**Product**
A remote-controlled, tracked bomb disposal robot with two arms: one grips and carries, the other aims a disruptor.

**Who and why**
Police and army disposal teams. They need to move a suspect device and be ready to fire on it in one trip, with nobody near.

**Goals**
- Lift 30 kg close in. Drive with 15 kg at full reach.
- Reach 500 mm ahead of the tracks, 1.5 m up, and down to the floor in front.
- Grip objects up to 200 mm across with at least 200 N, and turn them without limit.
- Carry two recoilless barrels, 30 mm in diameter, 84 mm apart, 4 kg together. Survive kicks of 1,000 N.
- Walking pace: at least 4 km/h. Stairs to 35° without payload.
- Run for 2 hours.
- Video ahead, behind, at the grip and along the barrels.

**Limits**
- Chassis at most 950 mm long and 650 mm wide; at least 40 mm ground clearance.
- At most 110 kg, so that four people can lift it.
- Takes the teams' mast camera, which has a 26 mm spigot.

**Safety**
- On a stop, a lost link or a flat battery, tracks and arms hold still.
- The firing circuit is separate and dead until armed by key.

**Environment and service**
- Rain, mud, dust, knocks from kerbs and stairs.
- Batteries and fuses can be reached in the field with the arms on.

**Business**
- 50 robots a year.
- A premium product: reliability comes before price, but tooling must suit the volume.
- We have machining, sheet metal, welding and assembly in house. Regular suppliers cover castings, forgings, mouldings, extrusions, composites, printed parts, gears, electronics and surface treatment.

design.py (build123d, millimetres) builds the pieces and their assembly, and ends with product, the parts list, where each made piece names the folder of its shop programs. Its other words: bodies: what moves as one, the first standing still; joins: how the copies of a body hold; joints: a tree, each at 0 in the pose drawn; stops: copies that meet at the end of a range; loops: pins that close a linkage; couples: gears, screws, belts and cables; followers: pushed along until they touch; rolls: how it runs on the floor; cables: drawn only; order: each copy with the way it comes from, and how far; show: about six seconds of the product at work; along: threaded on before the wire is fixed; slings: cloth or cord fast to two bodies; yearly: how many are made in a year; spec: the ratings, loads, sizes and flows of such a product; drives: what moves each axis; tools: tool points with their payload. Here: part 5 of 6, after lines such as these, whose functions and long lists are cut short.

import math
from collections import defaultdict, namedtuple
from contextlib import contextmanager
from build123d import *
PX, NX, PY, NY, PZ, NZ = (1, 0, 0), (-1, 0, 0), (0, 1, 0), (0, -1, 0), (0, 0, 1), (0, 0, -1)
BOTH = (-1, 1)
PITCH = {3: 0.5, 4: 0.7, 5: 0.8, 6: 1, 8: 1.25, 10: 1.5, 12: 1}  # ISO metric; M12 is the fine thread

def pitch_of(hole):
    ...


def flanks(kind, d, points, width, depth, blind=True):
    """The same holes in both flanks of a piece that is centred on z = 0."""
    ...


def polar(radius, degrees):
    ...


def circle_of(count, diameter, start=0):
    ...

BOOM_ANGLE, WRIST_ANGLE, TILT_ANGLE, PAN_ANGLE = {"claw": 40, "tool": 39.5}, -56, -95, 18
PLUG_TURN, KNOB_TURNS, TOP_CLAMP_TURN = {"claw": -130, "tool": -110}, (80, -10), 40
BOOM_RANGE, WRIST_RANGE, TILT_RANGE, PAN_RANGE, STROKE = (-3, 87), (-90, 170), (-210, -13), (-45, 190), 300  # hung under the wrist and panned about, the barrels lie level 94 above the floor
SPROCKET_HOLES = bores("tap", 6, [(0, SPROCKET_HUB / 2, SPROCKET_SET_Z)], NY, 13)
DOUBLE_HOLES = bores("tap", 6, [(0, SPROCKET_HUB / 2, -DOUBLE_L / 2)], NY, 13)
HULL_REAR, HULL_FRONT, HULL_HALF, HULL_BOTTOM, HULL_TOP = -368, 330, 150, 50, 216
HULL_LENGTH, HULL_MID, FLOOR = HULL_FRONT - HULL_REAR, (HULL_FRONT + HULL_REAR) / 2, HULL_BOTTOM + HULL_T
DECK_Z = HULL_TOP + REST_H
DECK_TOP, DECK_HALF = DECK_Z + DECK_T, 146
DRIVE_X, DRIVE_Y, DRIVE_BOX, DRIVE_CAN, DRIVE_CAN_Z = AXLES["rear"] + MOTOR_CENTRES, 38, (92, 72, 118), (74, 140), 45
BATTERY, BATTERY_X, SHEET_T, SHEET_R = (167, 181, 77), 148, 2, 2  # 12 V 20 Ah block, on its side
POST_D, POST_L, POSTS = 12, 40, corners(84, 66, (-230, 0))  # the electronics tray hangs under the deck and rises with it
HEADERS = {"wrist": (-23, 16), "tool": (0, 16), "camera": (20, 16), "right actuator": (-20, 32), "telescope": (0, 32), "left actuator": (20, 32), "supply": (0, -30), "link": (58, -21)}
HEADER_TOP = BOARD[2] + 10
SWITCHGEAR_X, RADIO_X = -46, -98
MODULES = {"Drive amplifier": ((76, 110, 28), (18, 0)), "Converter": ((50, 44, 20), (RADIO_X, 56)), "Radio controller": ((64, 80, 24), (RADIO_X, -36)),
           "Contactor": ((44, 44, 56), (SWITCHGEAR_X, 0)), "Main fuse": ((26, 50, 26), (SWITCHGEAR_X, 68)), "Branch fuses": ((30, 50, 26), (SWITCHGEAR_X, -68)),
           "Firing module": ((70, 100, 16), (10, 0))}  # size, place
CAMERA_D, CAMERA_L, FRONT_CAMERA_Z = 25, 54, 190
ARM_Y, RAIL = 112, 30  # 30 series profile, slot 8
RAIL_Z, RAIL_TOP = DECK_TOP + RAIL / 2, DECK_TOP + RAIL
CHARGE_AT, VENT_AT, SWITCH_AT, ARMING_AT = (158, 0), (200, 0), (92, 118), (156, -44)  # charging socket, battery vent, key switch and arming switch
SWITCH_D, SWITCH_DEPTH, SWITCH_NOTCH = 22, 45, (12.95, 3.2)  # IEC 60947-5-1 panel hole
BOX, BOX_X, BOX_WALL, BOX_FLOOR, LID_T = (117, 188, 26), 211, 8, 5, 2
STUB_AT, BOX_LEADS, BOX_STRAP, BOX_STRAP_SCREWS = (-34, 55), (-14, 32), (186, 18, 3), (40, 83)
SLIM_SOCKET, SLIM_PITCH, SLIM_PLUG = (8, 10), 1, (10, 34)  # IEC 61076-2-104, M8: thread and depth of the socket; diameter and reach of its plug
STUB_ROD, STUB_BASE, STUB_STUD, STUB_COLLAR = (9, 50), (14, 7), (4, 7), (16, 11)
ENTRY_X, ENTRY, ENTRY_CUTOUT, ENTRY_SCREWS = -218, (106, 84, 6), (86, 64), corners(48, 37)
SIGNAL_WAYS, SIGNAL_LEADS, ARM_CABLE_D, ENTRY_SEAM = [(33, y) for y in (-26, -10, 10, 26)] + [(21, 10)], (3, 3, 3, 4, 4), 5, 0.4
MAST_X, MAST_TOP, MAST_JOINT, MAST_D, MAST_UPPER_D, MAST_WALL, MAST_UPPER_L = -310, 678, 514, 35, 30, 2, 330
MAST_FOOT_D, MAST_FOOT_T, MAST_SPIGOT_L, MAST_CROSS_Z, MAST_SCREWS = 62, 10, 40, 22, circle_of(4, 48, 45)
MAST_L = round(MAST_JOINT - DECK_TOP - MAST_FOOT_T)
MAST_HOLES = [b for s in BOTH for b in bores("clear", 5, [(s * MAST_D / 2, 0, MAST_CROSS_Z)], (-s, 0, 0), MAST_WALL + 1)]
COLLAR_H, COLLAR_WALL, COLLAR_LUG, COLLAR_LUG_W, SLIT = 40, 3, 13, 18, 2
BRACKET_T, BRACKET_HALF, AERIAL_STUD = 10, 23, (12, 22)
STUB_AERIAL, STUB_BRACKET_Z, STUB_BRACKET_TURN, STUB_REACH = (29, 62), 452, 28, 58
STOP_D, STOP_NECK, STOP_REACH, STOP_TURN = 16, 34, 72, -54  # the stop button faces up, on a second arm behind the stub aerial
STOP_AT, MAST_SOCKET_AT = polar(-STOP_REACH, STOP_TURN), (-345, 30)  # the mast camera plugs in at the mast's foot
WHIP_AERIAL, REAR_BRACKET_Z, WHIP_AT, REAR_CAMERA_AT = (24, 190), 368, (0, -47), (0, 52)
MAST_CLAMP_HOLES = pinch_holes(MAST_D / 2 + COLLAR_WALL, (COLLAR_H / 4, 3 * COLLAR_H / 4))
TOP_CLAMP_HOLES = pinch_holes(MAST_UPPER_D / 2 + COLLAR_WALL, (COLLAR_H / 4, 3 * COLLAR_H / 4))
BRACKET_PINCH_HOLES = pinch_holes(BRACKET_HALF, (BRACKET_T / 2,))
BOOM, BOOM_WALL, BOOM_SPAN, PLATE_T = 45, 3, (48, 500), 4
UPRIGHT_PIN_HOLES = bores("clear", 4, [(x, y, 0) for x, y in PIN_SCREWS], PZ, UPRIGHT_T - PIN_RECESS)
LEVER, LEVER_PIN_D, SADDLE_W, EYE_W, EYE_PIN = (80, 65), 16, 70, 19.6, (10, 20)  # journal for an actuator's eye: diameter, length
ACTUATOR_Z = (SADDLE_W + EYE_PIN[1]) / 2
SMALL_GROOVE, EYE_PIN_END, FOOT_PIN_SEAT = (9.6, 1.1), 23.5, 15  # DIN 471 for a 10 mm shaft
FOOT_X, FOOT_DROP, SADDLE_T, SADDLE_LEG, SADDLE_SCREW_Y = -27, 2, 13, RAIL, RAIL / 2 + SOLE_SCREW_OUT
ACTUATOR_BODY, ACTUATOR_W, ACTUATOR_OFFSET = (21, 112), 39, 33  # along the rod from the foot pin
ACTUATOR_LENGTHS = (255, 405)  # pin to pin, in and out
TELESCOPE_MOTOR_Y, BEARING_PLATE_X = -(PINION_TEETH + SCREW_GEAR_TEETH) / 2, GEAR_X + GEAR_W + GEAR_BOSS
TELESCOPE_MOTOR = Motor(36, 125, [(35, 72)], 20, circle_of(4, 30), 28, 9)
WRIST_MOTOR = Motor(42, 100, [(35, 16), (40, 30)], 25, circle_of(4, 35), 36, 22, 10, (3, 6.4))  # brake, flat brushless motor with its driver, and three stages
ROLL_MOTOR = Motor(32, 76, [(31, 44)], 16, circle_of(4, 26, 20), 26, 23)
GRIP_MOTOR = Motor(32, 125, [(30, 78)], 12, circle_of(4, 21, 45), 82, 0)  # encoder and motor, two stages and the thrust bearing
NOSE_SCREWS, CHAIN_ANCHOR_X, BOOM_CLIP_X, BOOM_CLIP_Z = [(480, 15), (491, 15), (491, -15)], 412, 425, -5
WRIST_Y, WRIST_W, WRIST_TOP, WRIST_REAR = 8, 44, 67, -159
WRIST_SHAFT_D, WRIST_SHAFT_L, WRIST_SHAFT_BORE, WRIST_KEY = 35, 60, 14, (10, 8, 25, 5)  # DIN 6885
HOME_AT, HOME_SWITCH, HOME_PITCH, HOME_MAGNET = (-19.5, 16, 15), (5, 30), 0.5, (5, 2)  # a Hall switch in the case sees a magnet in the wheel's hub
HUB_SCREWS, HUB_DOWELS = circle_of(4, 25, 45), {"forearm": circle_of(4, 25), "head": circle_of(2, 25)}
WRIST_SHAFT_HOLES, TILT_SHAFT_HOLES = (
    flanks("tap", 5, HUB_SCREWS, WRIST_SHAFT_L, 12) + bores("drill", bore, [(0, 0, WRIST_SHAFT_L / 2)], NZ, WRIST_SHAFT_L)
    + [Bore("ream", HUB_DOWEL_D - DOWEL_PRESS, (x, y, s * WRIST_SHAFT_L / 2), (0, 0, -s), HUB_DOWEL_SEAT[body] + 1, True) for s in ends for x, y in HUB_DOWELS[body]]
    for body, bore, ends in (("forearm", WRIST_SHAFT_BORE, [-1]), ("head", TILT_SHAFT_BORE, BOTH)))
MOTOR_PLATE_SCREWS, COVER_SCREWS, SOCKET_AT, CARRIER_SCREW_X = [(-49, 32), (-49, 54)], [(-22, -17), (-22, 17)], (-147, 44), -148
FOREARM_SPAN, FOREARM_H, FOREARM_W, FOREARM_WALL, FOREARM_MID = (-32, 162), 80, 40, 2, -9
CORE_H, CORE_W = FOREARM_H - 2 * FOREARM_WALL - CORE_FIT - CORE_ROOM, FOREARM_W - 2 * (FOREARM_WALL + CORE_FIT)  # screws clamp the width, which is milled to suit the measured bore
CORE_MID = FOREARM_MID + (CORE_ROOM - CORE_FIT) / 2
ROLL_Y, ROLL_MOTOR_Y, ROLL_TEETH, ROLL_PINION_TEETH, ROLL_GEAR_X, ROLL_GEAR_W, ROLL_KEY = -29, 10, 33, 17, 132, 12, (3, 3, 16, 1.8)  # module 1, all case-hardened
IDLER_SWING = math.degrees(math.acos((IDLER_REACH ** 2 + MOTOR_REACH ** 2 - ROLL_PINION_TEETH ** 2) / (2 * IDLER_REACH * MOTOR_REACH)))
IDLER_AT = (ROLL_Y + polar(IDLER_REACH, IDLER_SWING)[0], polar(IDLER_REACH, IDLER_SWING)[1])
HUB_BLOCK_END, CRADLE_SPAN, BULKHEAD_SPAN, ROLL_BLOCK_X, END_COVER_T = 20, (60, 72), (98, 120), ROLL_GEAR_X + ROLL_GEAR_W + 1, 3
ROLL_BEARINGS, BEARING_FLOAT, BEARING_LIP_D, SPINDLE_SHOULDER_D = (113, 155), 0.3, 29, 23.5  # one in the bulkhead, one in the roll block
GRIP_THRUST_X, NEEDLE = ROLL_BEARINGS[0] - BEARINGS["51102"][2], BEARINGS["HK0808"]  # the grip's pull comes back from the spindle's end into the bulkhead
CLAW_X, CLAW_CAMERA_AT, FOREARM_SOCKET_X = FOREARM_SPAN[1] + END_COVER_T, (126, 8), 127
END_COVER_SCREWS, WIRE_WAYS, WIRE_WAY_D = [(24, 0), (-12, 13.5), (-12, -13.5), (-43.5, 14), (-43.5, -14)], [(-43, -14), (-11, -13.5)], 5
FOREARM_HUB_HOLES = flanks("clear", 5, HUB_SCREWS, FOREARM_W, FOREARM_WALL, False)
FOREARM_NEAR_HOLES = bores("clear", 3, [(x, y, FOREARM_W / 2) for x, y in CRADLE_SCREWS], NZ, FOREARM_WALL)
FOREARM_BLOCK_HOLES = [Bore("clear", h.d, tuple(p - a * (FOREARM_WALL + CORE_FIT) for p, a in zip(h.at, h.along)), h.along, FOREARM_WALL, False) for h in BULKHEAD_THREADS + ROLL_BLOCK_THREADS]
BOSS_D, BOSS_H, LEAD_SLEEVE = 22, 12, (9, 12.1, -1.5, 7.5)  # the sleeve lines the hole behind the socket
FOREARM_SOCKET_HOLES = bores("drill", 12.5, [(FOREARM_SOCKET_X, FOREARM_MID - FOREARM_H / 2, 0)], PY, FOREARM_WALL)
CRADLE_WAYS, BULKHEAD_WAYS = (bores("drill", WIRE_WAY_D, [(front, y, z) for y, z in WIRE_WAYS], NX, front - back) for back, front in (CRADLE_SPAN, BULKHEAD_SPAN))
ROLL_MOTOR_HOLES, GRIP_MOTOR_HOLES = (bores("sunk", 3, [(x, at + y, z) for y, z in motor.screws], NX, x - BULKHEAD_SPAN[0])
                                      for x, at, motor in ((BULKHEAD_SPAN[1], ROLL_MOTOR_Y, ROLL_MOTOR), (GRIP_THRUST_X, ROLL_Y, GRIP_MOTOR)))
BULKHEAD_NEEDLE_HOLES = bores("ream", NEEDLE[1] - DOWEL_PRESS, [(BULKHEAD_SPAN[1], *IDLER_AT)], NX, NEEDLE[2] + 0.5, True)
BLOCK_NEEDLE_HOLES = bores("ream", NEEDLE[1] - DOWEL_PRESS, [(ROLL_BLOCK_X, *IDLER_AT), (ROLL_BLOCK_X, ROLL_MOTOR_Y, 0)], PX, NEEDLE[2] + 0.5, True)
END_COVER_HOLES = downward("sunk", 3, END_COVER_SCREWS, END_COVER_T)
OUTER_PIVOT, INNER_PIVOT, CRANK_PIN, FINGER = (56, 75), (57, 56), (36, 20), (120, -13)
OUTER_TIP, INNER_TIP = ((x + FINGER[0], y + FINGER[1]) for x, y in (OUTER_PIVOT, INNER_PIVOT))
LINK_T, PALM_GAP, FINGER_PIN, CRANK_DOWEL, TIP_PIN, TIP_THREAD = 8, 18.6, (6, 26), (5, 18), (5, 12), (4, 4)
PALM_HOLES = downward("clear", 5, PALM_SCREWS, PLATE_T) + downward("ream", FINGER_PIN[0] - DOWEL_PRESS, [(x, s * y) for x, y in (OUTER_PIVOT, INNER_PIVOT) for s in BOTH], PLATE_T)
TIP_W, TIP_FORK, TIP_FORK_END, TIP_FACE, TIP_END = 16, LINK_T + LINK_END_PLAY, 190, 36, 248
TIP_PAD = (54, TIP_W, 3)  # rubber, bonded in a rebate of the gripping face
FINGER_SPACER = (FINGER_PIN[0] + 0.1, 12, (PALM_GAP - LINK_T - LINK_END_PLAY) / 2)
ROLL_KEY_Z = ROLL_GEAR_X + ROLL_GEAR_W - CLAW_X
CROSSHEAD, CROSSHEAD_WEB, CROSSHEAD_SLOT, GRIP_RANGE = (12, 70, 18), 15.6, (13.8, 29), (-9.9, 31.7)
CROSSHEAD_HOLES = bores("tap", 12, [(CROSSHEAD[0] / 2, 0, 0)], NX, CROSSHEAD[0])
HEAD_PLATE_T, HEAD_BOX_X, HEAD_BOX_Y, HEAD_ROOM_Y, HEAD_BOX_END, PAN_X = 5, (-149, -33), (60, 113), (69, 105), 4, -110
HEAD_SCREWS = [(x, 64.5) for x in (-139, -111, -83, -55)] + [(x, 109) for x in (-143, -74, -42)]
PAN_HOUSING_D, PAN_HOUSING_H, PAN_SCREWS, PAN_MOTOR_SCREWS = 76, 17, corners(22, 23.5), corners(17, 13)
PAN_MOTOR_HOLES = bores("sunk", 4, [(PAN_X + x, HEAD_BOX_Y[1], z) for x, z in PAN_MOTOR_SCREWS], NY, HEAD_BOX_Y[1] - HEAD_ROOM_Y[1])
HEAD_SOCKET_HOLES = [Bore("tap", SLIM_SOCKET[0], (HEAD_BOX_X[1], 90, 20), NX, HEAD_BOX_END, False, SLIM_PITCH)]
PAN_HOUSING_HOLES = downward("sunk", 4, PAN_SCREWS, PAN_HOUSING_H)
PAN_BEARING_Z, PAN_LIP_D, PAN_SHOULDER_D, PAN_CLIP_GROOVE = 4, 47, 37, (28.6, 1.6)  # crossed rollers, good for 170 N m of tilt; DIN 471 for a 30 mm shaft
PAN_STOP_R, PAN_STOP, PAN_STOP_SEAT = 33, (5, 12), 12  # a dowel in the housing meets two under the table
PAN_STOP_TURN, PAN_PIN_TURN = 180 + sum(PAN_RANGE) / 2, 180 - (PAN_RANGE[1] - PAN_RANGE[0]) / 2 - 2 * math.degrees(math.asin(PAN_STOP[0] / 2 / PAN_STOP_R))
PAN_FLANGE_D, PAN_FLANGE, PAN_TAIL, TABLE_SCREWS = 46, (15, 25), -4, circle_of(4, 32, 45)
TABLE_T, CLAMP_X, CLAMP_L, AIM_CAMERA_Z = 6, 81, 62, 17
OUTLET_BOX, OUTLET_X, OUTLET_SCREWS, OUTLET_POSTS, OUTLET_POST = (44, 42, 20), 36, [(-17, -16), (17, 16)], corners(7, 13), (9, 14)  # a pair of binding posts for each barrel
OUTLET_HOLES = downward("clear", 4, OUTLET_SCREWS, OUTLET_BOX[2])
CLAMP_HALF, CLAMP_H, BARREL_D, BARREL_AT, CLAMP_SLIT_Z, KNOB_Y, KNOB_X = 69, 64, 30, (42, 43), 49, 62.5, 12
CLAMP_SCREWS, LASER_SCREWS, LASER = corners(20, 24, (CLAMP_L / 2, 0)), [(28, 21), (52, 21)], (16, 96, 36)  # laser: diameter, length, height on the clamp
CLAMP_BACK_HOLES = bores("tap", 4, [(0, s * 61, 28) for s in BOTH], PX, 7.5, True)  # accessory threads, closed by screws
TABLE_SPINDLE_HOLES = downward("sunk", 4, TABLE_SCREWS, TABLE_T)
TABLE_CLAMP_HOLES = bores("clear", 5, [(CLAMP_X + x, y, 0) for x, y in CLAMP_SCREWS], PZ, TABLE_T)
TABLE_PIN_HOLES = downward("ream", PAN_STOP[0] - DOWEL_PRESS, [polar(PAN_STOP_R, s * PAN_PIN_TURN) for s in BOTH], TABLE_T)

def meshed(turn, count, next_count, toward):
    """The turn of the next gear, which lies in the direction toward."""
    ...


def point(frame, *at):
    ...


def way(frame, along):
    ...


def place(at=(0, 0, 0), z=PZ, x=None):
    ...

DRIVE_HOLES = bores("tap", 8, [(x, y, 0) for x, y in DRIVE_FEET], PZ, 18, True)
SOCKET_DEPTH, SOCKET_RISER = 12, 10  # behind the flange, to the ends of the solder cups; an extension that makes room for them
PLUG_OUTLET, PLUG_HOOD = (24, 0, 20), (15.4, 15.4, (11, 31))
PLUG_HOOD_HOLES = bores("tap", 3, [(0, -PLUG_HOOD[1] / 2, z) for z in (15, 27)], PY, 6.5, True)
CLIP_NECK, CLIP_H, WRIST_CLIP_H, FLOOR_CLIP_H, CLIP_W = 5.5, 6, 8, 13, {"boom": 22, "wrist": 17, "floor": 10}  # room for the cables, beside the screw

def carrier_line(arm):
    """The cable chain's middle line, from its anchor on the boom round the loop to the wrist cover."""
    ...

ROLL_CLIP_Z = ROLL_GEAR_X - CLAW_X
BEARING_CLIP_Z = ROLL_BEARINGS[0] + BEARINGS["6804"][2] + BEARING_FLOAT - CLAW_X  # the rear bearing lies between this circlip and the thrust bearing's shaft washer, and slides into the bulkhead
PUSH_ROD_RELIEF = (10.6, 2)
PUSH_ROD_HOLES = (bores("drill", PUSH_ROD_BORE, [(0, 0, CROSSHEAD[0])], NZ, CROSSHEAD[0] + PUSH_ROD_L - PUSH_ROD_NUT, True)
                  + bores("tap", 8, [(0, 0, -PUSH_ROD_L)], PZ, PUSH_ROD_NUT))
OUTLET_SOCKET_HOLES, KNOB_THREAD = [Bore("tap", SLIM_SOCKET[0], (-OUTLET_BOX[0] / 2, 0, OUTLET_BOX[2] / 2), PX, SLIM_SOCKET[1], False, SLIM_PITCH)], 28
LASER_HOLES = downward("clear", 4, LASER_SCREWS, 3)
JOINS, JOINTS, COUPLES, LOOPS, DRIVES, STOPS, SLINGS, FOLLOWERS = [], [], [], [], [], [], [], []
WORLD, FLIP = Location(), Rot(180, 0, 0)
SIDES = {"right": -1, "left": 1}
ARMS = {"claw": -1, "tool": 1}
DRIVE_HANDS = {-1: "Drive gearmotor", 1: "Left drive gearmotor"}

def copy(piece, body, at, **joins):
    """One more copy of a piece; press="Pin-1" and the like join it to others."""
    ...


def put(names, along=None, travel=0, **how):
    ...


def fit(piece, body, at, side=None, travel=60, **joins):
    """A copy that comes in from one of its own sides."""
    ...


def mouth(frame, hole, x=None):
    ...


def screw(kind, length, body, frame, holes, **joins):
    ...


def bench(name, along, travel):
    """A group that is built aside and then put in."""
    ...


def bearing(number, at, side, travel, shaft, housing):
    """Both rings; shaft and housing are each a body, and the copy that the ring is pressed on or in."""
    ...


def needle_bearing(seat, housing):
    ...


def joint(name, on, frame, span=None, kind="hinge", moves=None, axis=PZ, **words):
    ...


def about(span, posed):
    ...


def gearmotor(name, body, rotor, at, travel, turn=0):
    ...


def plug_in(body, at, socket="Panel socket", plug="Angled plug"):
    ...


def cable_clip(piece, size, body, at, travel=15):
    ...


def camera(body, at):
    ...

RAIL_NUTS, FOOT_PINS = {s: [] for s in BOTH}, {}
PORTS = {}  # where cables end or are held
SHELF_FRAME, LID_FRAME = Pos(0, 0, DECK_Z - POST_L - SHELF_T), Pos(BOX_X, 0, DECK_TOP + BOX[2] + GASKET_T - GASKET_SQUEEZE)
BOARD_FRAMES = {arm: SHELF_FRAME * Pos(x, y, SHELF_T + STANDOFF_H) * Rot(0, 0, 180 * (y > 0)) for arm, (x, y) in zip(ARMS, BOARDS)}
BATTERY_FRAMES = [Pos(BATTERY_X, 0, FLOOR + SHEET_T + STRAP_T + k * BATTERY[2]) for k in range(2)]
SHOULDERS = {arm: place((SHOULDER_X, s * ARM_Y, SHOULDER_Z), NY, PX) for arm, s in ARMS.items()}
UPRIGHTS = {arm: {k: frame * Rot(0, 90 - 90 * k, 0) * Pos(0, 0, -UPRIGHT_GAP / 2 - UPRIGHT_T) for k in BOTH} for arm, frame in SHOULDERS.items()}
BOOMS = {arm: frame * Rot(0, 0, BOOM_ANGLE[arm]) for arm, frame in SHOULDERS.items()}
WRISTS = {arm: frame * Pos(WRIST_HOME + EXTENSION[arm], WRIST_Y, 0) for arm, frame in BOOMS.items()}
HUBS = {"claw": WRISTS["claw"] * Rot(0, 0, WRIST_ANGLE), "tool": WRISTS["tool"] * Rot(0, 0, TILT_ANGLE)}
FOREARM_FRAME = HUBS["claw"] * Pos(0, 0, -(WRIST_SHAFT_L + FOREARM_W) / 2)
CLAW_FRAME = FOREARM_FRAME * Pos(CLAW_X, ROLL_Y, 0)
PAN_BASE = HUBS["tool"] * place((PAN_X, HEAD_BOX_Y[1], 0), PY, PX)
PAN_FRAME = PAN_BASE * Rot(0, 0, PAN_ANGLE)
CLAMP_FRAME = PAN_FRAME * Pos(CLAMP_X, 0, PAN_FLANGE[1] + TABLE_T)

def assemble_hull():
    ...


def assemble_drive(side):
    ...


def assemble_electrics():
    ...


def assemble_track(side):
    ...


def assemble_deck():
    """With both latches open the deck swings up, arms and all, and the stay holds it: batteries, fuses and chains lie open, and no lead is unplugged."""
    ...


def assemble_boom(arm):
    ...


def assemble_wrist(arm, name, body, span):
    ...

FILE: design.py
def assemble_claw():
    at, spindle = CLAW_FRAME, CLAW_FRAME * place(z=PX, x=NZ)
    head = at * Pos(CRANK_PIN[0], 0, 0)
    push_rod = fit("Push rod", "crosshead", spindle * Pos(0, 0, CRANK_PIN[0] - CROSSHEAD[0] / 2), PZ, 70)
    fit("Crosshead", "crosshead", head, PX, 20, glue=push_rod)
    fingers = {"upper": at, "lower": at * FLIP}
    for finger, side in fingers.items():
        link = put([copy("Inner link", f"{finger} inner link", side * Pos(0, 0, -LINK_T / 2))], way(side, PY), 30)[0]
        fit("Dowel 5x18", f"{finger} inner link", side * Pos(*CRANK_PIN, -CRANK_DOWEL[1] / 2), PZ, 25, press=link)
    palms = []
    for side in fingers.values():
        plate = side * Pos(0, 0, PALM_GAP / 2)
        palms.append(fit("Palm plate", "claw", plate, PZ, 10))
        screw("Button screw", 12, "claw", plate, PALM_HOLES[:2])
    for finger, side in fingers.items():
        inner, outer, tip = (f"{finger} {part}" for part in ("inner link", "outer link", "tip"))
        fit("Outer link", outer, side * Pos(0, 0, -LINK_T / 2), PY, 30)
        for pivot in (INNER_PIVOT, OUTER_PIVOT):
            put([copy("Finger spacer", "claw", side * Pos(*pivot, z)) for z in (-PALM_GAP / 2, PALM_GAP / 2 - FINGER_SPACER[2])], way(side, PX), 25)
            fit("Dowel 6x26", "claw", side * Pos(*pivot, -FINGER_PIN[1] / 2), PZ, 35, press=palms)
        jaw = fit("Fingertip", tip, side, PX, 25)
        fit("Tip pad", tip, side * place((TIP_END - TIP_PAD[0] / 2, TIP_FACE + TIP_PAD[2], 0), NY, PX), PZ, 10, glue=jaw)
        put([copy("Tip pin", tip, side * Pos(*pin, TIP_PIN[1] - TIP_FORK / 2), glue=jaw) for pin in (OUTER_TIP, INNER_TIP)], way(side, PZ), 25)
        joint(inner, "claw", side * Pos(*INNER_PIVOT, 0))
        joint(outer, "claw", side * Pos(*OUTER_PIVOT, 0))
        joint(tip, inner, side * Pos(*INNER_TIP, 0))
        LOOPS.append({"between": [outer, tip], "at": point(side, *OUTER_TIP, 0), "axis": way(side, PZ)})
        LOOPS.append({"between": ["crosshead", inner], "at": point(side, *CRANK_PIN, 0), "axis": way(side, PZ), "type": "slot", "along": way(side, PY)})
    return push_rod

def assemble_forearm():
    at, spindle = FOREARM_FRAME, CLAW_FRAME * place(z=PX, x=NZ)
    roll_axis, grip_axis = (at * place((BULKHEAD_SPAN[0], y, 0), PX, NZ) for y in (ROLL_MOTOR_Y, ROLL_Y))
    idler_axis = at * place((0, *IDLER_AT), PX, NZ)
    idler_turn = meshed(0, ROLL_TEETH, ROLL_PINION_TEETH, 90 + IDLER_SWING)
    mesh = meshed(idler_turn, ROLL_PINION_TEETH, ROLL_PINION_TEETH, math.degrees(math.atan2(ROLL_MOTOR_Y - IDLER_AT[0], IDLER_AT[1])))
    cover = at * place((FOREARM_SPAN[1], 0, 0), PX, PY)
    boss = mouth(at, FOREARM_SOCKET_HOLES[0], NX)
    with bench("forearm", way(at, NZ), 20):
        tube = fit("Forearm tube", "forearm", at)
        fit("Lead sleeve", "forearm", boss, PZ, 20, press=fit("Socket boss", "forearm", boss, PZ, 10, weld=tube))
        fit("Hub block", "forearm", at, NX, 60)
        with bench("forearm motors", way(at, PX), 195):
            bulkhead = fit("Motor bulkhead", "forearm", at)
            for hole in BULKHEAD_WAYS:
                fit("Way sleeve", "forearm", mouth(at, hole), PZ, 20, press=bulkhead)
            needle_bearing(mouth(at, BULKHEAD_NEEDLE_HOLES[0]), bulkhead)
            roll = gearmotor("Roll gearmotor", "forearm", "roll motor", roll_axis, 40, mesh)
            grip = gearmotor("Grip gearmotor", "forearm", "grip motor", grip_axis, 95)
            screw("Sunk screw", 30, "forearm", at, ROLL_MOTOR_HOLES)
            put([copy("Sunk screw M3x12", "forearm", mouth(at, hole)) for hole in GRIP_MOTOR_HOLES], way(at, PX), 32)
            thrust = spindle * Pos(0, 0, GRIP_THRUST_X - CLAW_X)
            put([copy(f"Thrust bearing {part}", body, thrust) for part, body in (("housing washer", "forearm"), ("balls", "claw"))], way(at, PX), 85)  # bedded in grease
            cradle = fit("Motor cradle", "forearm", at, NX)
            for hole in CRADLE_WAYS:
                fit("Way sleeve", "forearm", mouth(at, hole), NZ, 20, press=cradle)
            pinion = fit("Roll pinion", "roll motor", roll_axis * Pos(0, 0, -BULKHEAD_SPAN[0]) * Rot(0, 0, mesh), PZ, 85, glue=roll[1])
        screw("Button screw", 6, "forearm", at, FOREARM_NEAR_HOLES)
        with bench("roll spindle", way(at, PX), 80):  # pushed home on the thrust bearing before its screws are tightened
            shaft = fit("Roll spindle", "claw", spindle)
            fit("Forearm end cover", "forearm", cover, NZ, 65)
            bearing("71804", spindle * Pos(0, 0, ROLL_BEARINGS[1] - CLAW_X), NZ, 60, ("claw", shaft), ("forearm",))  # it takes the grip's push
            fit("Roll key", "claw", spindle * Pos(0, 0, ROLL_KEY_Z), PX, 15)
            with bench("roll block", way(at, NX), 60):
                holder = fit("Roll block", "forearm", at)
                for hole in BLOCK_NEEDLE_HOLES:
                    needle_bearing(mouth(at, hole), holder)
            screw("Sunk screw", 8, "forearm", cover, END_COVER_HOLES)
            gear = fit("Roll gear", "claw", spindle * Pos(0, 0, ROLL_CLIP_Z), NZ, 40)
            fit("Circlip 20", "claw", spindle * Pos(0, 0, ROLL_CLIP_Z) * FLIP, PZ, 10, snap=shaft)
            fit("Circlip 20", "claw", spindle * Pos(0, 0, BEARING_CLIP_Z), NZ, 15, snap=shaft)
            idler = fit("Roll idler", "roll idler", idler_axis * Rot(0, 0, idler_turn), NZ, 50)  # before the rear bearing, which its teeth would not pass
            bearing("6804", spindle * Pos(0, 0, ROLL_BEARINGS[0] - CLAW_X), NZ, 15, ("claw",), ("forearm",))
            fit("Thrust bearing shaft washer", "claw", thrust, NZ, 15, press=shaft)  # the spindle stands with its head on the anvil, so no ball takes the force
        screw("Black screw", 8, "forearm", at, FOREARM_BLOCK_HOLES)
        PORTS["claw camera"] = camera("forearm", at * Pos(*CLAW_CAMERA_AT, -FOREARM_W / 2) * FLIP)
        PORTS["forearm"] = plug_in("forearm", boss * Pos(0, 0, BOSS_H), "Forearm socket", "Forearm plug")
        screw("Button screw", 6, "forearm", PORTS["forearm"], PLUG_HOOD_HOLES)
        push_rod = assemble_claw()
    screw("Cap screw", 50, "forearm", at, FOREARM_HUB_HOLES[len(HUB_SCREWS):])
    spare = WRIST_SHAFT_HOLES[:len(HUB_SCREWS)]
    cable_clip("Wrist cable clip", "M5x12", "forearm", mouth(HUBS["claw"], spare[0], (-1, -1, 0)))
    screw("Button screw", 6, "forearm", HUBS["claw"], spare[1::2])
    joint("claw roll", "forearm", spindle, moves="claw")
    joint("roll idler", "forearm", idler_axis * Pos(0, 0, ROLL_BLOCK_X))
    joint("roll motor", "forearm", roll_axis)
    joint("grip", "claw", spindle, GRIP_RANGE, "slide", "crosshead")
    joint("grip motor", "forearm", grip_axis)
    COUPLES.append({"follows": "roll idler", "drive": "claw roll", "ratio": -ROLL_TEETH / ROLL_PINION_TEETH, "between": [idler, gear]})
    COUPLES.append({"follows": "roll motor", "drive": "roll idler", "ratio": -1, "between": [pinion, idler]})
    COUPLES.append({"follows": "grip motor", "drive": "grip", "ratio": -360 / PITCH[8], "between": [grip[1], push_rod]})
    DRIVES.append({"joint": "claw roll", "by": roll, "rated": 15, "peak": 18, "speed": 44})  # 8 N m, 33:17
    DRIVES.append({"joint": "grip", "by": grip, "rated": 2100, "peak": 2450, "speed": 7, "with": "claw roll"})


def assemble_head():
    at, table = HUBS["tool"], PAN_FRAME * Pos(0, 0, PAN_FLANGE[1])
    outside = WRIST_SHAFT_L + 2 * HEAD_PLATE_T
    for z, side in ((WRIST_SHAFT_L / 2, PZ), (-outside / 2, NZ)):
        fit("Drag ring", "tool slide", at * Pos(Vector(side) * (WRIST_W + 2 * PLATE_T + WRIST_SHAFT_L) / 4), side, 15)
        fit("Head plate", "head", at * Pos(0, 0, z), side, 15)
    fit("Shaft sleeve", "head", at, PZ, 75, press="Tilt shaft-1")
    screw("Button screw", 16, "head", at, flanks("clear", 5, HUB_SCREWS, outside, HEAD_PLATE_T))
    with bench("pan unit", way(at, PY), 70):
        fit("Head box", "head", at)
        face = PAN_BASE * Pos(0, 0, HEAD_ROOM_Y[1] - HEAD_BOX_Y[1])
        motor = put([copy("Pan gearmotor", "head", face)], way(at, PZ), 60)
        screw("Black sunk screw", 16, "head", at, PAN_MOTOR_HOLES)
        motor = motor + [fit("Pan gearmotor shaft", "mount", face * Rot(0, 0, PAN_ANGLE), PZ, 40)]
        with bench("pan bearing", way(PAN_BASE, PZ), 35):
            stop = fit("Dowel 5x18", "head", PAN_BASE * Pos(*polar(PAN_STOP_R, PAN_STOP_TURN), PAN_HOUSING_H - PAN_STOP_SEAT), PZ, 20, press=fit("Pan housing", "head", PAN_BASE))
            spindle = fit("Pan spindle", "mount", PAN_FRAME, PZ, 30)
            bearing("RB3010", PAN_BASE * Pos(0, 0, PAN_BEARING_Z), NZ, 25, ("mount", spindle), ("head",))
            fit("Circlip 30", "mount", PAN_FRAME * Pos(0, 0, PAN_BEARING_Z) * FLIP, PZ, 12, snap=spindle)
            fit("Pan spacer", "head", PAN_BASE, NZ, 12)
        screw("Black sunk screw", 25, "head", PAN_BASE, PAN_HOUSING_HOLES)
        with bench("barrel mount", way(table, PZ), 20):
            plate = fit("Pan table", "mount", table)
            pins = put([copy("Black dowel 5x12", "mount", mouth(table, hole) * FLIP, press=plate) for hole in TABLE_PIN_HOLES], way(table, NZ), 10)
            fit("Barrel clamp", "mount", CLAMP_FRAME, PZ, 20)
            screw("Button screw", 12, "mount", table, TABLE_CLAMP_HOLES)
            screw("Button screw", 6, "mount", CLAMP_FRAME, CLAMP_BACK_HOLES)
            for s, turn in zip(BOTH, KNOB_TURNS):
                fit("Clamp knob", "mount", CLAMP_FRAME * Pos(KNOB_X, s * KNOB_Y, CLAMP_H) * Rot(0, 0, turn), PZ, 35)
            laser = CLAMP_FRAME * place((0, -CLAMP_HALF, 0), NY, PX)
            fit("Laser sight", "mount", laser, PZ, 15)
            screw("Black screw", 10, "mount", laser, LASER_HOLES)
            lens = CLAMP_FRAME * place((CLAMP_L, 0, AIM_CAMERA_Z), PX)  # flush with the clamp's face: the laser's dot is in view from 80 mm on
            fit("Camera", "mount", lens, PZ)
            fit("Set screw M4x4", "mount", CLAMP_FRAME * Pos(CLAMP_L / 2, 0, AIM_CAMERA_Z + CAMERA_D / 2 + 3.98), PZ, 10)
            PORTS["aiming camera"] = lens * Pos(0, 0, -CAMERA_L) * FLIP
            PORTS["laser"] = laser * place((18, LASER[2], LASER[0] / 2), NX)
        screw("Black sunk screw", 12, "mount", table, TABLE_SPINDLE_HOLES)
        outlet = table * Pos(OUTLET_X, 0, TABLE_T)
        fit("Outlet box", "mount", outlet, PZ, 20)
        screw("Cap screw", 25, "mount", outlet, OUTLET_HOLES)
        PORTS["outlet"] = plug_in("mount", mouth(outlet, OUTLET_SOCKET_HOLES[0]), "Outlet socket", "Outlet plug")
        PORTS["head"] = plug_in("head", mouth(at, HEAD_SOCKET_HOLES[0], PZ), "Pan socket", "Pan plug")
    screw("Button screw", 12, "head", at, flanks("clear", 4, HEAD_SCREWS, outside, HEAD_PLATE_T))
    joint("pan", "head", PAN_BASE, about(PAN_RANGE, PAN_ANGLE), moves="mount")
    STOPS.extend({"joint": "pan", "at": end, "between": [pin, stop]} for pin, end in zip(pins, about(PAN_RANGE, PAN_ANGLE)))
    DRIVES.append({"joint": "pan", "by": motor, "rated": 7, "peak": 12, "speed": 18})


def assemble_arm(arm):
    s, shoulder, boom = ARMS[arm], SHOULDERS[arm], f"{arm} boom"
    with bench(f"{arm} arm", PZ, 60):
        lever_pin = assemble_boom(arm)
        if arm == "claw":
            assemble_wrist(arm, "wrist", "forearm", WRIST_RANGE)
            assemble_forearm()
        else:
            assemble_wrist(arm, "tilt", "head", TILT_RANGE)
            assemble_head()
        pin = fit("Shoulder pin", "deck", shoulder, PZ, 70)
    for at in UPRIGHTS[arm].values():
        screw("Button screw", 12, "deck", at, UPRIGHT_PIN_HOLES, glue=pin)
    for label, k in SIDES.items():
        case, ram = f"{arm} {label} actuator", f"{arm} {label} ram"
        foot, eye = Vector(FOOT_X, s * ARM_Y + k * ACTUATOR_Z, RAIL_TOP - FOOT_DROP), Vector(point(BOOMS[arm], *LEVER, -k * ACTUATOR_Z))
        at = place(foot, eye - foot, Vector(PY).cross(eye - foot))
        end = at * Pos(0, 0, (eye - foot).length)
        unit = [copy(f"Actuator {part}", case, at) for part in ("housing", "tube", "cap")] + [copy(f"Actuator {part}", ram, end) for part in ("rod", "eye")]
        put(unit, (0, k, 0), EYE_PIN_END + 2)
        for body, centre, journal in (("deck", foot, FOOT_PINS[arm][k]), (boom, eye, lever_pin)):
            fit("Circlip 10", body, place(centre + Vector(0, k * EYE_PIN[1] / 2, 0), (0, k, 0)), PZ, 10, snap=journal)
        joint(case, "deck", at, axis=PY)
        joint(ram, case, at, about(ACTUATOR_LENGTHS, round((eye - foot).length, 1)), "slide")
        LOOPS.append({"between": [ram, boom], "at": tuple(eye), "axis": PY})
        PORTS[case] = at
    # Two actuators of 2500 N on a lever of 97 mm with the boom level and 53 mm with it raised; one of them and the mean are listed
    DRIVES.append({"joint": f"{arm} shoulder", "by": [unit[0], unit[3]], "rated": 440, "peak": 470, "speed": 6})


def assemble_mast():
    foot = Pos(MAST_X, 0, DECK_TOP + MAST_FOOT_T)
    tube = fit("Mast tube", "deck", foot, PZ, 50)
    screw("Black screw", 10, "deck", foot, MAST_HOLES)
    rear = Pos(MAST_X, 0, REAR_BRACKET_Z) * Rot(0, 0, 90)
    fit("Camera bracket", "deck", rear, PZ, 160, clamp=tube)
    screw("Cap screw", 16, "deck", rear, BRACKET_PINCH_HOLES[:1])
    PORTS["rear camera"] = camera("deck", rear * Pos(*REAR_CAMERA_AT, BRACKET_T) * Rot(0, 0, 90))
    stub = Pos(MAST_X, 0, STUB_BRACKET_Z) * Rot(0, 0, STUB_BRACKET_TURN)
    fit("Aerial bracket", "deck", stub, PZ, 80, clamp=tube)
    screw("Cap screw", 16, "deck", stub, BRACKET_PINCH_HOLES[:1])
    for name, at in (("Video aerial", rear * Pos(*WHIP_AT, BRACKET_T)), ("Data aerial", stub * Pos(-STUB_REACH, 0, BRACKET_T))):
        fit(name, "deck", at, PZ, 30)
        PORTS[name] = at * Pos(0, 0, -AERIAL_STUD[1]) * FLIP
    button = stub * Pos(*STOP_AT, BRACKET_T)
    fit("Stop button", "deck", button, PZ)
    fit("Stop button nut", "deck", stub * Pos(*STOP_AT, 0), NZ, 28)
    PORTS["Stop button"] = button * Pos(0, 0, -STOP_NECK) * FLIP
    collar = foot * Pos(0, 0, MAST_L + COLLAR_H / 2) * Rot(0, 180, 0)
    clamp = fit("Mast clamp", "deck", collar, NZ, 30, clamp=tube)
    upper = fit("Upper mast tube", "deck", Pos(MAST_X, 0, MAST_TOP - MAST_UPPER_L) * Rot(0, 0, TOP_CLAMP_TURN), PZ, 200, clamp=clamp)
    screw("Button screw", 16, "deck", collar, MAST_CLAMP_HOLES[:2])
    top = Pos(MAST_X, 0, MAST_TOP - COLLAR_H) * Rot(0, 0, TOP_CLAMP_TURN)
    fit("Mast top clamp", "deck", top, PZ, 50, clamp=upper)
    screw("Button screw", 16, "deck", top, TOP_CLAMP_HOLES[:2])


assemble_hull()
for robot_side in SIDES:
    assemble_drive(robot_side)
assemble_electrics()
assemble_deck()
for robot_arm in ARMS:
    assemble_arm(robot_arm)
assemble_mast()
for robot_side in SIDES:
    assemble_track(robot_side)


# ======== Cables

CABLES, STRAND = [], 5.4
STRANDS = {"claw": {"wrist": 1, "tool": 0, "camera": -1}, "tool": {"wrist": 1.5, "tool": 0.5, "camera": -0.5, "firing": -1.5}}  # side by side in each cable chain
SHAFT_LANES = dict(zip(("tool", "camera", "firing"), circle_of(3, 6.2, 195)))  # in the tilt shaft's bore
CEILING_Z, LOFT_Z, TERMINAL_Z = 217, 211, 197  # two layers under the deck, and on the tray's cased units
LOOM_Y, LOOM_PITCH, LOOM_FRONT, CROSSING_X, BOW_X = 92.5, 4.2, -90, -74.5, -353  # leads lie two abreast and three high beside each drive plate, and rise behind the hinge in a bow


def run(body, frame, *points):
    return [(body, Vector(point(frame, *p))) for p in points]


def hull(*points):
    return run("hull", WORLD, *points)


def deck_run(*points):
    return run("deck", WORLD, *points)


def rounded(path):
    """Points and directions of a cable that takes the corners of a path in arcs."""
    legs = [b - a for (_, a), (_, b) in zip(path, path[1:])]
    room = [leg.length / (1 if k in (0, len(legs) - 1) else 2) for k, leg in enumerate(legs)]
    ways = [leg.normalized() for leg in legs]
    marks = [(*path[0], ways[0])]
    for k, (body, corner) in enumerate(path[1:-1]):
        back = min(room[k], room[k + 1], 45)
        marks += [(body, corner - ways[k] * back, ways[k]), (body, corner + ways[k + 1] * back, ways[k + 1])]
    return marks + [(*path[-1], ways[-1])]


def lay(d, marks):
    marks = [a for a, b in zip(marks, marks[1:]) if (b[1] - a[1]).length > 1] + marks[-1:]
    CABLES.append({"d": d, "finish": "black rubber", "through": [[body, tuple(at), tuple(along)] for body, at, along in marks]})


def cable(d, *runs):
    lay(d, rounded(sum(runs, [])))


def side_of(name, side):
    """Where a side of a cased unit lies, along that side's axis."""
    size, at = MODULES[name]
    return sum(abs(s) * p + s * v / 2 for s, p, v in zip(side, at, size))


def to_plug(body, reach=20):
    return run(body, PORTS[body] * Pos(*PLUG_OUTLET), (reach, 0, 0), (0, 0, 0))


def to_slim_plug(body, port, reach):
    return run(body, PORTS[port], (0, 0, SLIM_PLUG[1] + reach), (0, 0, SLIM_PLUG[1]))


def from_header(arm, name, z):
    x, y, top = point(BOARD_FRAMES[arm], *HEADERS[name], HEADER_TOP)
    return deck_run((x, y, top), *[(x, y, DECK_Z - 6)] * (z > DECK_Z), (x, y, z))


def from_radio(k, z):
    """Back under the deck and up through the entry plate."""
    x, y, port = ENTRY_X + SIGNAL_WAYS[k][0], SIGNAL_WAYS[k][1], -26 + 12 * k
    return deck_run((side_of("Radio controller", NX), port, 200), (-142, port, 200), (-162, y, LOFT_Z), (x, y, LOFT_Z), (x, y, z))


def over_deck(k):
    """Back along the deck from one of the deck box's plugs."""
    lane = 30 + 8 * k
    return to_slim_plug("deck", ("Arming", "Firing")[k], 20)[::-1] + deck_run((50, lane, DECK_TOP + 3), (-115, lane, DECK_TOP + 3))


def on_floor(s, lane, layer, *places):
    """Points of one lead in the loom beside a drive plate."""
    return hull(*((x, s * (LOOM_Y + lane * LOOM_PITCH), FLOOR + (layer + 0.5) * LOOM_PITCH) for x in places))


def round_hinge(s, lane, layer, x):
    """Back along the floor, up in a bow that is long enough for the open deck, and forward under the deck to x."""
    y, inset, back = s * (LOOM_Y + lane * LOOM_PITCH), (layer + 0.5) * LOOM_PITCH, BOW_X + layer * LOOM_PITCH
    return on_floor(s, lane, layer, LOOM_FRONT, back) + hull((back, y, FLOOR + 38 - inset), (back, y, DECK_Z - 38 + inset)) + deck_run((back, y, DECK_Z - inset), (x, y, DECK_Z - inset))


def wire_hull():
    """Leads that stay in the hull."""
    posts, bend, amplifier = BATTERY_X - BATTERY[0] / 2 - 6, 36, side_of("Drive amplifier", PY)
    low, high = (point(frame, 0, 0, 56)[2] for frame in BATTERY_FRAMES)
    fuse, top = (FLOOR + MODULES[name][0][2] for name in ("Main fuse", "Drive amplifier"))
    cable(7, hull((posts, 60, low), (bend, 60, low), (20, 83, 68), (side_of("Main fuse", PX), 83, 68)))
    cable(7, hull((posts, -60, low), (bend, -60, low), (bend, 60, high), (posts, 60, high)))
    cable(7, hull((posts, -60, high), (20, -60, high), (20, -45, 120), (20, -45, top)))
    cable(7, hull((SWITCHGEAR_X, 49, fuse), (SWITCHGEAR_X, 49, 103), (SWITCHGEAR_X, side_of("Contactor", PY), 103)))
    cable(7, hull((side_of("Contactor", PX), 0, 104), (2, 0, 104), (2, 0, top)))
    cable(6, hull((SWITCHGEAR_X, side_of("Contactor", NY), 100), (SWITCHGEAR_X, -49, 100), (SWITCHGEAR_X, -49, fuse)))  # switched plus
    cable(3, hull((-32, side_of("Contactor", NY), 70), (-32, -34, 70), (side_of("Drive amplifier", NX), -34, 70)))  # coil
    cable(3, hull((SWITCHGEAR_X, 62, fuse), (SWITCHGEAR_X, 62, 100), (-10, 42, 100), (-10, 42, top)))  # keyed plus for the amplifier's logic and the coil
    for s, block_name in zip(BOTH, ("Branch fuses", "Main fuse")):
        cable(6, hull((-10, s * amplifier, 70), (-10, s * 73, 70), (side_of(block_name, PX), s * 73, 70)))  # minus bars
        for d, y in ((6, 10), (6, 17), (4, 23)):  # each track motor's two cores, and its brake's pair
            cable(d, hull((-10, s * y, top), (-10, s * y, 135), (DRIVE_X + DRIVE_BOX[0] / 2, s * y, 135)))
    main, branch, back = side_of("Main fuse", NX), side_of("Branch fuses", NX), HULL_REAR + SWITCH_DEPTH
    z, y = CHARGE_AT
    cable(4, hull((main, 82, 68), (-68, 82, 68)), on_floor(1, 0, 2, LOOM_FRONT + 4, -340), hull((-340, LOOM_Y, z), (-340, y, z), (HULL_REAR + SOCKET_DEPTH, y, z)))
    z, y = SWITCH_AT
    cable(4, hull((main, 87, 68), (-68, 87, 68)), on_floor(1, 1, 2, LOOM_FRONT + 4, -270), hull((-308, y, z), (back, y, z)))
    z, y = ARMING_AT
    cable(4, hull((branch, -87, 68), (-70, -87, 68)), on_floor(-1, 0, 2, LOOM_FRONT, -340), hull((-340, -LOOM_Y, 120), (-340, -72, z), (-305, -72, z), (-305, y - 3, z), (back, y - 3, z)))


def wire_deck():
    """Leads under the deck, and those that reach it round the hinge."""
    radio, flank, top = side_of("Radio controller", NX), side_of("Radio controller", NY), DECK_Z - POST_L + MODULES["Radio controller"][0][2]
    branch, low, second = side_of("Branch fuses", NX), FLOOR + LOOM_PITCH / 2, FLOOR + 1.5 * LOOM_PITCH
    for arm, s in ARMS.items():
        for lane, k in enumerate(BOTH):  # plus and minus
            x, y, header = point(BOARD_FRAMES[arm] * Pos(*HEADERS["supply"], 0), -2.5 * k * s, 0, HEADER_TOP)
            across, aside = CROSSING_X + 2 * k, LOOM_Y + lane * LOOM_PITCH
            start = [(branch, -85 - 2 * k, low + 1), (-69, -85 - 2 * k, low + 1), (-84, -aside, low)] if s < 0 else [
                (branch, -54 + 2 * k, low + 1), (across, -54 + 2 * k, low + 1), (across, aside - 24, low), (across, aside, low)]
            cable(3.6, hull(*start), round_hinge(s, lane, 0, x - 26)[1:], deck_run((x, y, CEILING_Z), (x, y, header)))
        port = -30 + 20 * s
        cable(3, from_header(arm, "link", CEILING_Z), deck_run((-156, s * 50, CEILING_Z), (-115, port, CEILING_Z), (-115, port, top)))
    cable(4, hull((side_of("Main fuse", NX), 90, second + 1), (-64, 90, second + 1), (-76, LOOM_Y + LOOM_PITCH, second)), round_hinge(1, 1, 1, -160),
          deck_run((-125, 96, TERMINAL_Z - 4), (RADIO_X, 96, TERMINAL_Z - 4), (RADIO_X, side_of("Converter", PY), TERMINAL_Z - 4)))
    cable(4, deck_run((RADIO_X, side_of("Converter", NY), TERMINAL_Z - 4), (RADIO_X, side_of("Radio controller", PY), TERMINAL_Z - 4)))
    commands = hull((6, side_of("Drive amplifier", NY), second + 2), (6, -108, second + 2), (-60, -108, second + 2))
    front_camera = hull((HULL_FRONT - CAMERA_L, 0, FRONT_CAMERA_Z), (255, 0, FRONT_CAMERA_Z), (255, -40, low), (255, -119, low), (-50, -119, low))
    for lane, start in enumerate((commands, front_camera)):
        x, y = RADIO_X + 12 * lane, -LOOM_Y - lane * LOOM_PITCH
        cable(3, start, round_hinge(-1, lane, 1, -160), deck_run((-125, y, TERMINAL_Z), (x, y, TERMINAL_Z), (x, flank, TERMINAL_Z)))
    x, y = MAST_SOCKET_AT
    cable(3, deck_run((x, y, DECK_TOP - SOCKET_DEPTH), (x, y, 202), (-318, -3, 206), (-170, -3, 206), (-146, -8, 191), (radio, -8, 191)))
    cable(3, from_radio(0, 305), deck_run((-335, -34, 300), (-385, -34, 350)), run("deck", PORTS["Data aerial"], (0, 0, 22), (0, 0, 0)))
    cable(3, from_radio(1, 312), run("deck", PORTS["Video aerial"], (0, 0, 24), (0, 0, 0)))
    cable(3, from_radio(2, 305), deck_run((-270, 35, 330)), run("deck", Pos(point(PORTS["rear camera"], 0, 0, 0)), (25, 35, 0), (6.5, 8, 0), (0, 8, 0)))
    x, y = ENTRY_X + SIGNAL_WAYS[4][0], SIGNAL_WAYS[4][1]
    cable(4, hull((-60, side_of("Contactor", PY), 76), (-60, 30, 76), (CROSSING_X, 44, second), (CROSSING_X, LOOM_Y, second)), on_floor(1, 0, 1, -100), round_hinge(1, 0, 1, x)[1:],
          deck_run((x, y, 204), (x, y, RAIL_Z), (x, y, 280), (-335, 36, 340)), run("deck", PORTS["Stop button"], (0, 0, 50), (0, 0, 0)))
    (z, y), (x, way_y) = ARMING_AT, SIGNAL_WAYS[3]
    cable(4, hull((HULL_REAR + SWITCH_DEPTH, y + 3, z), (-295, y + 3, z), (-295, -16, z), (-348, -16, z)),
          deck_run((-348, -10, LOFT_Z), (-300, 3, LOFT_Z), (ENTRY_X + x, 3, 204), (ENTRY_X + x, way_y, 204), (ENTRY_X + x, way_y, 250), (-155, way_y, 250)), over_deck(0)[::-1])

def beyond_chain(arm, name):
    """From the moving end of the cable chain to the motor, camera or outlet box."""
    slide, z = f"{arm} slide", STRAND * STRANDS[arm][name]
    pair, level = z + STRAND / 2, (carrier_line(arm) @ 1).Y - WRIST_Y
    if name == "wrist":
        loop = [(-143, level, z), (-143, level + 2, 54), (-190, 58, 54), (-230, 14, 56)] if arm == "claw" else [(-232, level, z), (-202, 63, 16), (-158, 100, 16), (-168, 84, 66), (-202, 4, 60)]
        return run(slide, WRISTS[arm], *loop) + to_plug(slide, 48 if arm == "claw" else 32)
    if arm == "claw":  # in a slack bow to a clip on the wrist axis, then in a loop that swings clear over the housing
        clip = HUBS[arm] * Rot(0, 0, -45) * Pos(0, pair - 1.5, WRIST_SHAFT_L / 2 + WRIST_CLIP_H - STRAND / 2)
        path = run(slide, WRISTS[arm], (-152, level, z), (-116, 106, z + 10), (-50, 104 + pair, z + 92)) + run("forearm", clip, (-40, 0, 0), (0, 0, 0), (114, 0, 0))
        if name == "tool":
            return path + to_plug("forearm", 32)
        return path + run("forearm", HUBS[arm], (62, -82, -87)) + run("forearm", PORTS["claw camera"], (0, 0, 37), (0, 0, 0))
    x, y = SHAFT_LANES[name]
    path = run(slide, WRISTS[arm], (-232, level, z), (-198, level, z - 20), (-150, 80, z - 42), (-95, 70, z - 44), (-45, 48, z - 58), (x, y, z - 62), (x, y, -20))  # through the hollow shaft
    path += run("head", HUBS[arm] * Rot(0, 0, -TILT_ANGLE), (x, y, 20), (x, y, 62))
    if name == "tool":
        return path + run("head", HUBS[arm], (30, 34, 56)) + to_slim_plug("head", "head", 22)
    if name == "firing":
        return path + run("head", HUBS[arm], (-52, 62, 78), (-146, 168, 66)) + to_slim_plug("mount", "outlet", 36)
    over = PAN_FLANGE[1] + TABLE_T + OUTLET_BOX[2] + 6
    return path + run("head", HUBS[arm], (-38, 72, 76), (-118, 184, 62)) + run("mount", PAN_FRAME, (-34, 0, over), (CLAMP_X - 22, 0, over)) + run("mount", PORTS["aiming camera"], (0, 0, 12), (0, 0, 0))


def wire_arm(arm):
    out, boom, line = -ARMS[arm], f"{arm} boom", carrier_line(arm)
    under, eye = -(BOOM + CLIP_H) / 2, BOOM_CLIP_Z + CLIP_NECK + CLIP_W["boom"] / 2
    for name, k in STRANDS[arm].items():
        z, n = STRAND * k, STRAND * k * out
        loop = run("deck", SHOULDERS[arm], (45, n - 64, -58 * out), (-66 - n / 2, n - 64, -58 * out), (-72 - n, n / 2 - 66, 36 * out), (-44 - n, 18 + n / 2, 33 * out))
        along = run(boom, BOOMS[arm], (42, 46 + 1.3 * n, 31 * out), (78 + n, n / 2 - 24, 32.5 * out), (116, n - 35, 23 * out), (205, n - 42, 21 * out), (300, -41, eye + z),
                    (395, under, eye + z), (BOOM_CLIP_X + 22, under, eye + z), (492 - z, -42, 36 + z / 2), (486 - z, 16, 36 + z / 2), (462 - z / 2, 40, 22 + z), (436, (line @ 0).Y, z), ((line @ 0).X, (line @ 0).Y, z))
        chain = [(boom if t < 0.7 else f"{arm} slide", Vector(point(BOOMS[arm], (line @ t).X, (line @ t).Y, z)), Vector(way(BOOMS[arm], line % t))) for t in [j / 20 for j in range(1, 12)] + [0.92, 1]]
        start = over_deck(1) + deck_run((-165, 44, 246), (-235, 48, 258 + n)) if name == "firing" else from_header(arm, name, 258 + n)
        lay(ARM_CABLE_D, rounded(start + loop + along) + chain + rounded([chain[-1][:2]] + beyond_chain(arm, name)))
    back = BOOM_SPAN[0] + TELESCOPE_MOTOR.length
    cable(ARM_CABLE_D, from_header(arm, "telescope", 290), run("deck", SHOULDERS[arm], (84, -28, -30 * out)),
          run(boom, BOOMS[arm], (104, -54, -21 * out), (back + 17, -50, -22 * out), (back + 17, TELESCOPE_MOTOR_Y, 9 * out), (back, TELESCOPE_MOTOR_Y, 9 * out)))
    for side, k in SIDES.items():
        case, over = f"{arm} {side} actuator", [(152, -56, ACTUATOR_Z * out), (140, -46, -30 * out)] * (k == ARMS[arm])
        cable(ARM_CABLE_D, run(case, PORTS[case], (-ACTUATOR_W / 2, 0, 100), (-45, 0, 100)), run("deck", SHOULDERS[arm], *over), from_header(arm, f"{side} actuator", 280 + 4 * k)[::-1])


def wire_pigtails():
    """From the sockets to the motors behind the covers, and from the deck box's sockets and aerial to its module."""
    cups, gap = WRIST_W / 2 + PLATE_T + SOCKET_RISER - SOCKET_DEPTH, (WRIST_W + WRIST_MOTOR.cans[0][0]) / 4
    x, y = SOCKET_AT
    for arm in ARMS:  # motor, Hall sensors and brake; home switch
        cable(4, run(f"{arm} slide", WRISTS[arm], (x, y + 1, cups), (x, y + 1, gap), (x, y + 17.5, gap), (x, y + 17.5, 4)))
        cable(2.5, run(f"{arm} slide", WRISTS[arm], (x, y - 2.5, cups), (x, y - 2.5, gap), (x, 25, gap), (x + 24, 25, 19), (-80, 25, 19), (-64, *HOME_AT[1:]), (HOME_AT[0] - HOME_SWITCH[1], *HOME_AT[1:])))
    back, floor = BULKHEAD_SPAN[0] - ROLL_MOTOR.length + 8, CORE_MID - CORE_H / 2 + 3.2
    for k, (y, z), motor_y in zip(BOTH, WIRE_WAYS, (ROLL_Y, ROLL_MOTOR_Y)):  # along the tube's wall, behind the gears
        x = FOREARM_SOCKET_X + 2 * k
        rise = [(x, floor, z - 1)] * (k > 0)
        cable(3.8, run("forearm", FOREARM_FRAME, (x, FOREARM_MID - FOREARM_H / 2, 0), (x, floor, 0), *rise, (x, y, z), (BULKHEAD_SPAN[1] - 4, y, z), (back + 22, y, z), (back, motor_y - 14, -14), (back, motor_y - 11, -11)))
    cable(3.8, run("head", PORTS["head"], (0, 0, -SLIM_SOCKET[1]), (0, 0, -28)), run("head", HUBS["tool"], (PAN_X + 30, 90, 17)))
    for y in BOX_LEADS:
        cable(4, deck_run((BOX_X - BOX[0] / 2 + SLIM_SOCKET[1], y, RAIL_Z), (BOX_X + side_of("Firing module", NX), y, RAIL_Z)))
    x, y, z = point(LID_FRAME, *STUB_AT, LID_T - STUB_STUD[1])
    cable(1.5, deck_run((x, y, z), (x, y, z - 10), (x - 2, y - 20, z - 10), (BOX_X + side_of("Firing module", NX), y - 20, z - 10)))


wire_hull()
wire_deck()
for robot_arm in ARMS:
    wire_arm(robot_arm)
wire_pigtails()
cable(3, run("mount", CLAMP_FRAME, (CLAMP_L - CAMERA_L, -7, AIM_CAMERA_Z), (-14, -7, AIM_CAMERA_Z), (-16, -50, AIM_CAMERA_Z)), run("mount", PORTS["laser"], (0, 0, 38), (0, 0, 0)))


# ======== Parts list

BLACK, SLATE = "black anodised", "#4a505c paint"
MADE = {
    ("aluminium 6061-T6", SLATE): ["Deck", "Deck box lid"],
    ("aluminium 5052-H32", "#1d1d22 paint"): ["Hull tub", "Front plate", "Rear plate", "Hinge lug"],
    ("aluminium 5052-H32", BLACK): ["Track guide", "Wrist cover"],
    ("aluminium 5052-H32", "aluminium"): ["Battery tray", "Battery strap", "Electronics tray"],
    ("aluminium 6063-T6", "aluminium"): ["Rail"],
    ("aluminium 6061-T6", "aluminium"): ["Tray post", "Pan spacer", "Motor cradle", "Drive plate", "Motor cap", "Stay bracket", "Home collar"],
    ("aluminium 6061-T6", BLACK): [
        "Handle", "Axle housing", "Skid bracket", "Deck box", "Box strap", "Mast foot", "Mast tube", "Upper mast tube", "Mast clamp", "Mast top clamp", "Aerial bracket",
        "Camera bracket", "Camera housing", "Upright", "Saddle", "Boom tube", "Root plate", "Lever web", "Pivot block", "Bearing plate", "Bearing retainer", "Cheek", "Tube block",
        "Gear case", "Wrist motor plate", "Worm cap", "Forearm tube", "Socket boss", "Hub block", "Motor bulkhead", "Roll block", "Forearm end cover", "Head plate", "Head box", "Pan housing",
        "Pan table", "Barrel clamp", "Hinge fork", "Front axle housing"],
    ("aluminium 7075-T6", BLACK): ["Inner tube", "Crosshead", "Palm plate", "Outer link", "Inner link", "Roll spindle", "Pan spindle"],
    ("brass C360", "brass"): ["Fingertip"],
    ("phosphor bronze", "bronze"): ["Wrist bush", "Push rod"],
    ("stainless steel 303", "stainless steel"): ["Axle spacer", "Shoulder pin", "Wrist shaft", "Finger spacer", "Guide bush"],
    ("alloy steel 42CrMo4", "zinc steel"): ["Axle", "Rear axle", "Front axle", "Lever pin", "Foot pin", "Tilt shaft"],  # quenched and tempered bar
    ("alloy steel 42CrMo4", "blackened steel"): ["Telescope pinion", "Telescope gear"],
    ("case-hardening steel 16MnCr5", "blackened steel"): ["Roll gear", "Roll pinion", "Roll idler"],
    ("acetal (POM)", "black plastic"): ["Slide piston", "Stop sleeve", "Nose bush", "Skid shoe"],
    ("rubber NR", "#47474a rubber"): ["Track"],
    ("rubber EPDM", "black rubber"): ["Entry gasket", "Lid gasket", "Deck patch", "Tip pad"],
    ("foam", "black rubber"): ["Battery pad", "Battery liner", "Deck gasket"],
    ("FR4", "green plastic"): ["Arm board"],
}
MATERIALS = {name: material for (material, _), names in MADE.items() for name in names}
SCREW_KINDS = {"Button screw": ("ISO7380", "stainless steel"), "Black screw": ("ISO7380", "blackened steel"), "Cap screw": ("ISO4762", "blackened steel"), "Hex bolt": ("ISO4017", "zinc steel"),
               "Sunk screw": ("ISO10642", "stainless steel"), "Black sunk screw": ("ISO10642", "blackened steel"), "Set screw": ("ISO4026", "stainless steel"), "Dowel": ("ISO2338", "stainless steel"),
               "Black dowel": ("ISO2338", "blackened steel"), "Clinch nut": ("CLINCH", "zinc steel"), "Nut": ("ISO4032", "stainless steel")}
SEALING_KINDS = {"Sealing screw": "button head", "Sunk sealing screw": "countersunk"}  # in clearance holes through floor and deck


def tapped(holes):
    return [{"male": False, "d": h.d, "pitch": pitch_of(h), "from": h.at, "to": tuple(Vector(h.at) + Vector(h.along) * h.depth)} for h in holes]


def thread(d, z0, z1, male=True, pitch=None):
    return [{"male": male, "d": d, "pitch": pitch or PITCH[d], "from": (0, 0, z0), "to": (0, 0, z1)}]


def bought(name, material, finish, grams, **more):
    return {"bought": name, "material": material, "finish": finish, "grams": grams, **more}


WHEEL = "pneumatic wheel 240 x 74 with inner tube, 4 inch split rim, keyed hub 20"
DRIVE = "right-angle brushed gear motor 24 V 500 W, 28:1, 107 rpm, 40 N m, with spring-applied brake and 50 mm output boss, in either hand"
ACTUATOR = "electric linear actuator 24 V 3.3 A, 2500 N, 10 mm/s, stroke 150, self-locking, adjustable end switches, feedback potentiometer, IP66"
LEAD_SCREW = "lead screw Tr16x4 with machined end and cross-drilled round bronze nut"
PAN_DRIVE = "worm gear motor 24 V 0.6 A, 3 rpm, 7 N m, with encoder, 12 N m slip clutch and plug-in shaft"
KEY_SWITCH = "on-off key switch for a 22.3 mm hole in a 6 mm panel, 10 A, IP65"
BOX_AERIAL = "miniature stub aerial, M4 stud"
ARMING_SWITCH = "two-pole key switch, key free in the off position only, for a 22.3 mm hole in a 6 mm panel, 10 A, IP65"
WORM_SET = "worm gear set, module 2.5, 24:1, hardened and ground worm shaft, throated CuAl10Fe5Ni5 wheel, ends and bore machined to order"
STAY = "telescopic lid stay with self-latching catch, 360 to 510 mm, 1000 N"
LATCH = "over-centre draw latch with wire bail, stainless, 1000 N"
SLIM_LEADS = {"Arming": ("3 pins of 4 A", "black plastic"), "Firing": ("4 pins of 4 A, screened", "black plastic"), "Outlet": ("4 pins of 4 A, screened, all metal", "nickel"), "Pan": ("8 pins of 1.5 A", "black plastic")}
THRUST_BEARING, NEEDLE_BEARING = "thrust ball bearing 51102, 15 x 28 x 9", "drawn cup needle bearing HK0808, 8 x 12 x 8"
SPECIAL_BEARINGS = {"7000": ("angular contact ball bearing 7000, 10 x 26 x 8, 30 degrees, sealed", 6, 13), "7003": ("angular contact ball bearing 7003, 17 x 35 x 10, 30 degrees", 13, 27),
                    "71804": ("angular contact ball bearing 71804, 20 x 32 x 7, 40 degrees, sealed", 6, 12), "RB3010": ("crossed roller bearing 30 x 55 x 10, sealed", 35, 85)}  # grams of the inner and outer ring
GEARMOTORS = {"Telescope gearmotor": (TELESCOPE_MOTOR, "planetary gear motor 36 mm, 24 V 4.8 A, 240 rpm, 3.2 N m, encoder, sealed to IP65 with potted lead", 600),
              "Wrist gearmotor": (WRIST_MOTOR, "planetary gear motor 42 mm, flat brushless with built-in driver, 24 V 3.8 A, 40 rpm, 14 N m, spring-applied brake, Hall sensors, sealed to IP65 with potted lead", 680),
              "Roll gearmotor": (ROLL_MOTOR, "planetary gear motor 32 mm, 24 V 1.2 A, 14.5 rpm, 8 N m, encoder", 330),
              "Grip gearmotor": (GRIP_MOTOR, "planetary gear motor 32 mm, 24 V 4.1 A, 340 rpm, 1.9 N m, M8 spindle on a 2700 N thrust bearing, encoder", 520)}
PIECES = {name: {"folder": name.lower().replace(" ", "_"), "material": material, "finish": finish} for (material, finish), names in MADE.items() for name in names}
PIECES["Push rod"]["threads"] = thread(12, PUSH_ROD_RELIEF[1], CROSSHEAD[0]) + tapped(PUSH_ROD_HOLES[1:])
PIECES["Crosshead"]["threads"] = tapped(CROSSHEAD_HOLES)
PIECES.update({
    "Rim": bought(WHEEL, "steel", "#23262a paint", 800),
    "Tyre": bought(WHEEL, "rubber", "#33332f rubber", 950),
    "Track carcass": bought("endless woven polyester belt 76 x 1.5, two plies, 250 N/mm, dipped for rubber and punched", "fabric", "#55554f fabric", 230),
    "Wheel washer": bought("thick washer DIN 7349 M10", "steel", "zinc steel", 12),
    **{hand: bought(DRIVE, "aluminium and steel", "black paint", 4800, threads=tapped(DRIVE_HOLES)) for hand in DRIVE_HANDS.values()},
    "Drive shaft": bought(DRIVE, "steel", "steel", 250),
    "Sprocket": bought("hub sprocket for 08B-1 chain, 15 teeth, keyed bore 20, one set screw", "steel C45", "steel", 310, threads=tapped(SPROCKET_HOLES)),
    "Double sprocket": bought("double sprocket for two single 08B-1 chains, 15 teeth, keyed bore 20, one set screw", "steel C45", "steel", 430, threads=tapped(DOUBLE_HOLES)),
    "Axle chain": bought("roller chain 08B-1 with straight plates, 60 pitches, on two 15-tooth sprockets", "steel", "grey steel", 525),
    "Motor chain": bought("roller chain 08B-1 with straight plates, 40 pitches, on two 15-tooth sprockets", "steel", "grey steel", 350),
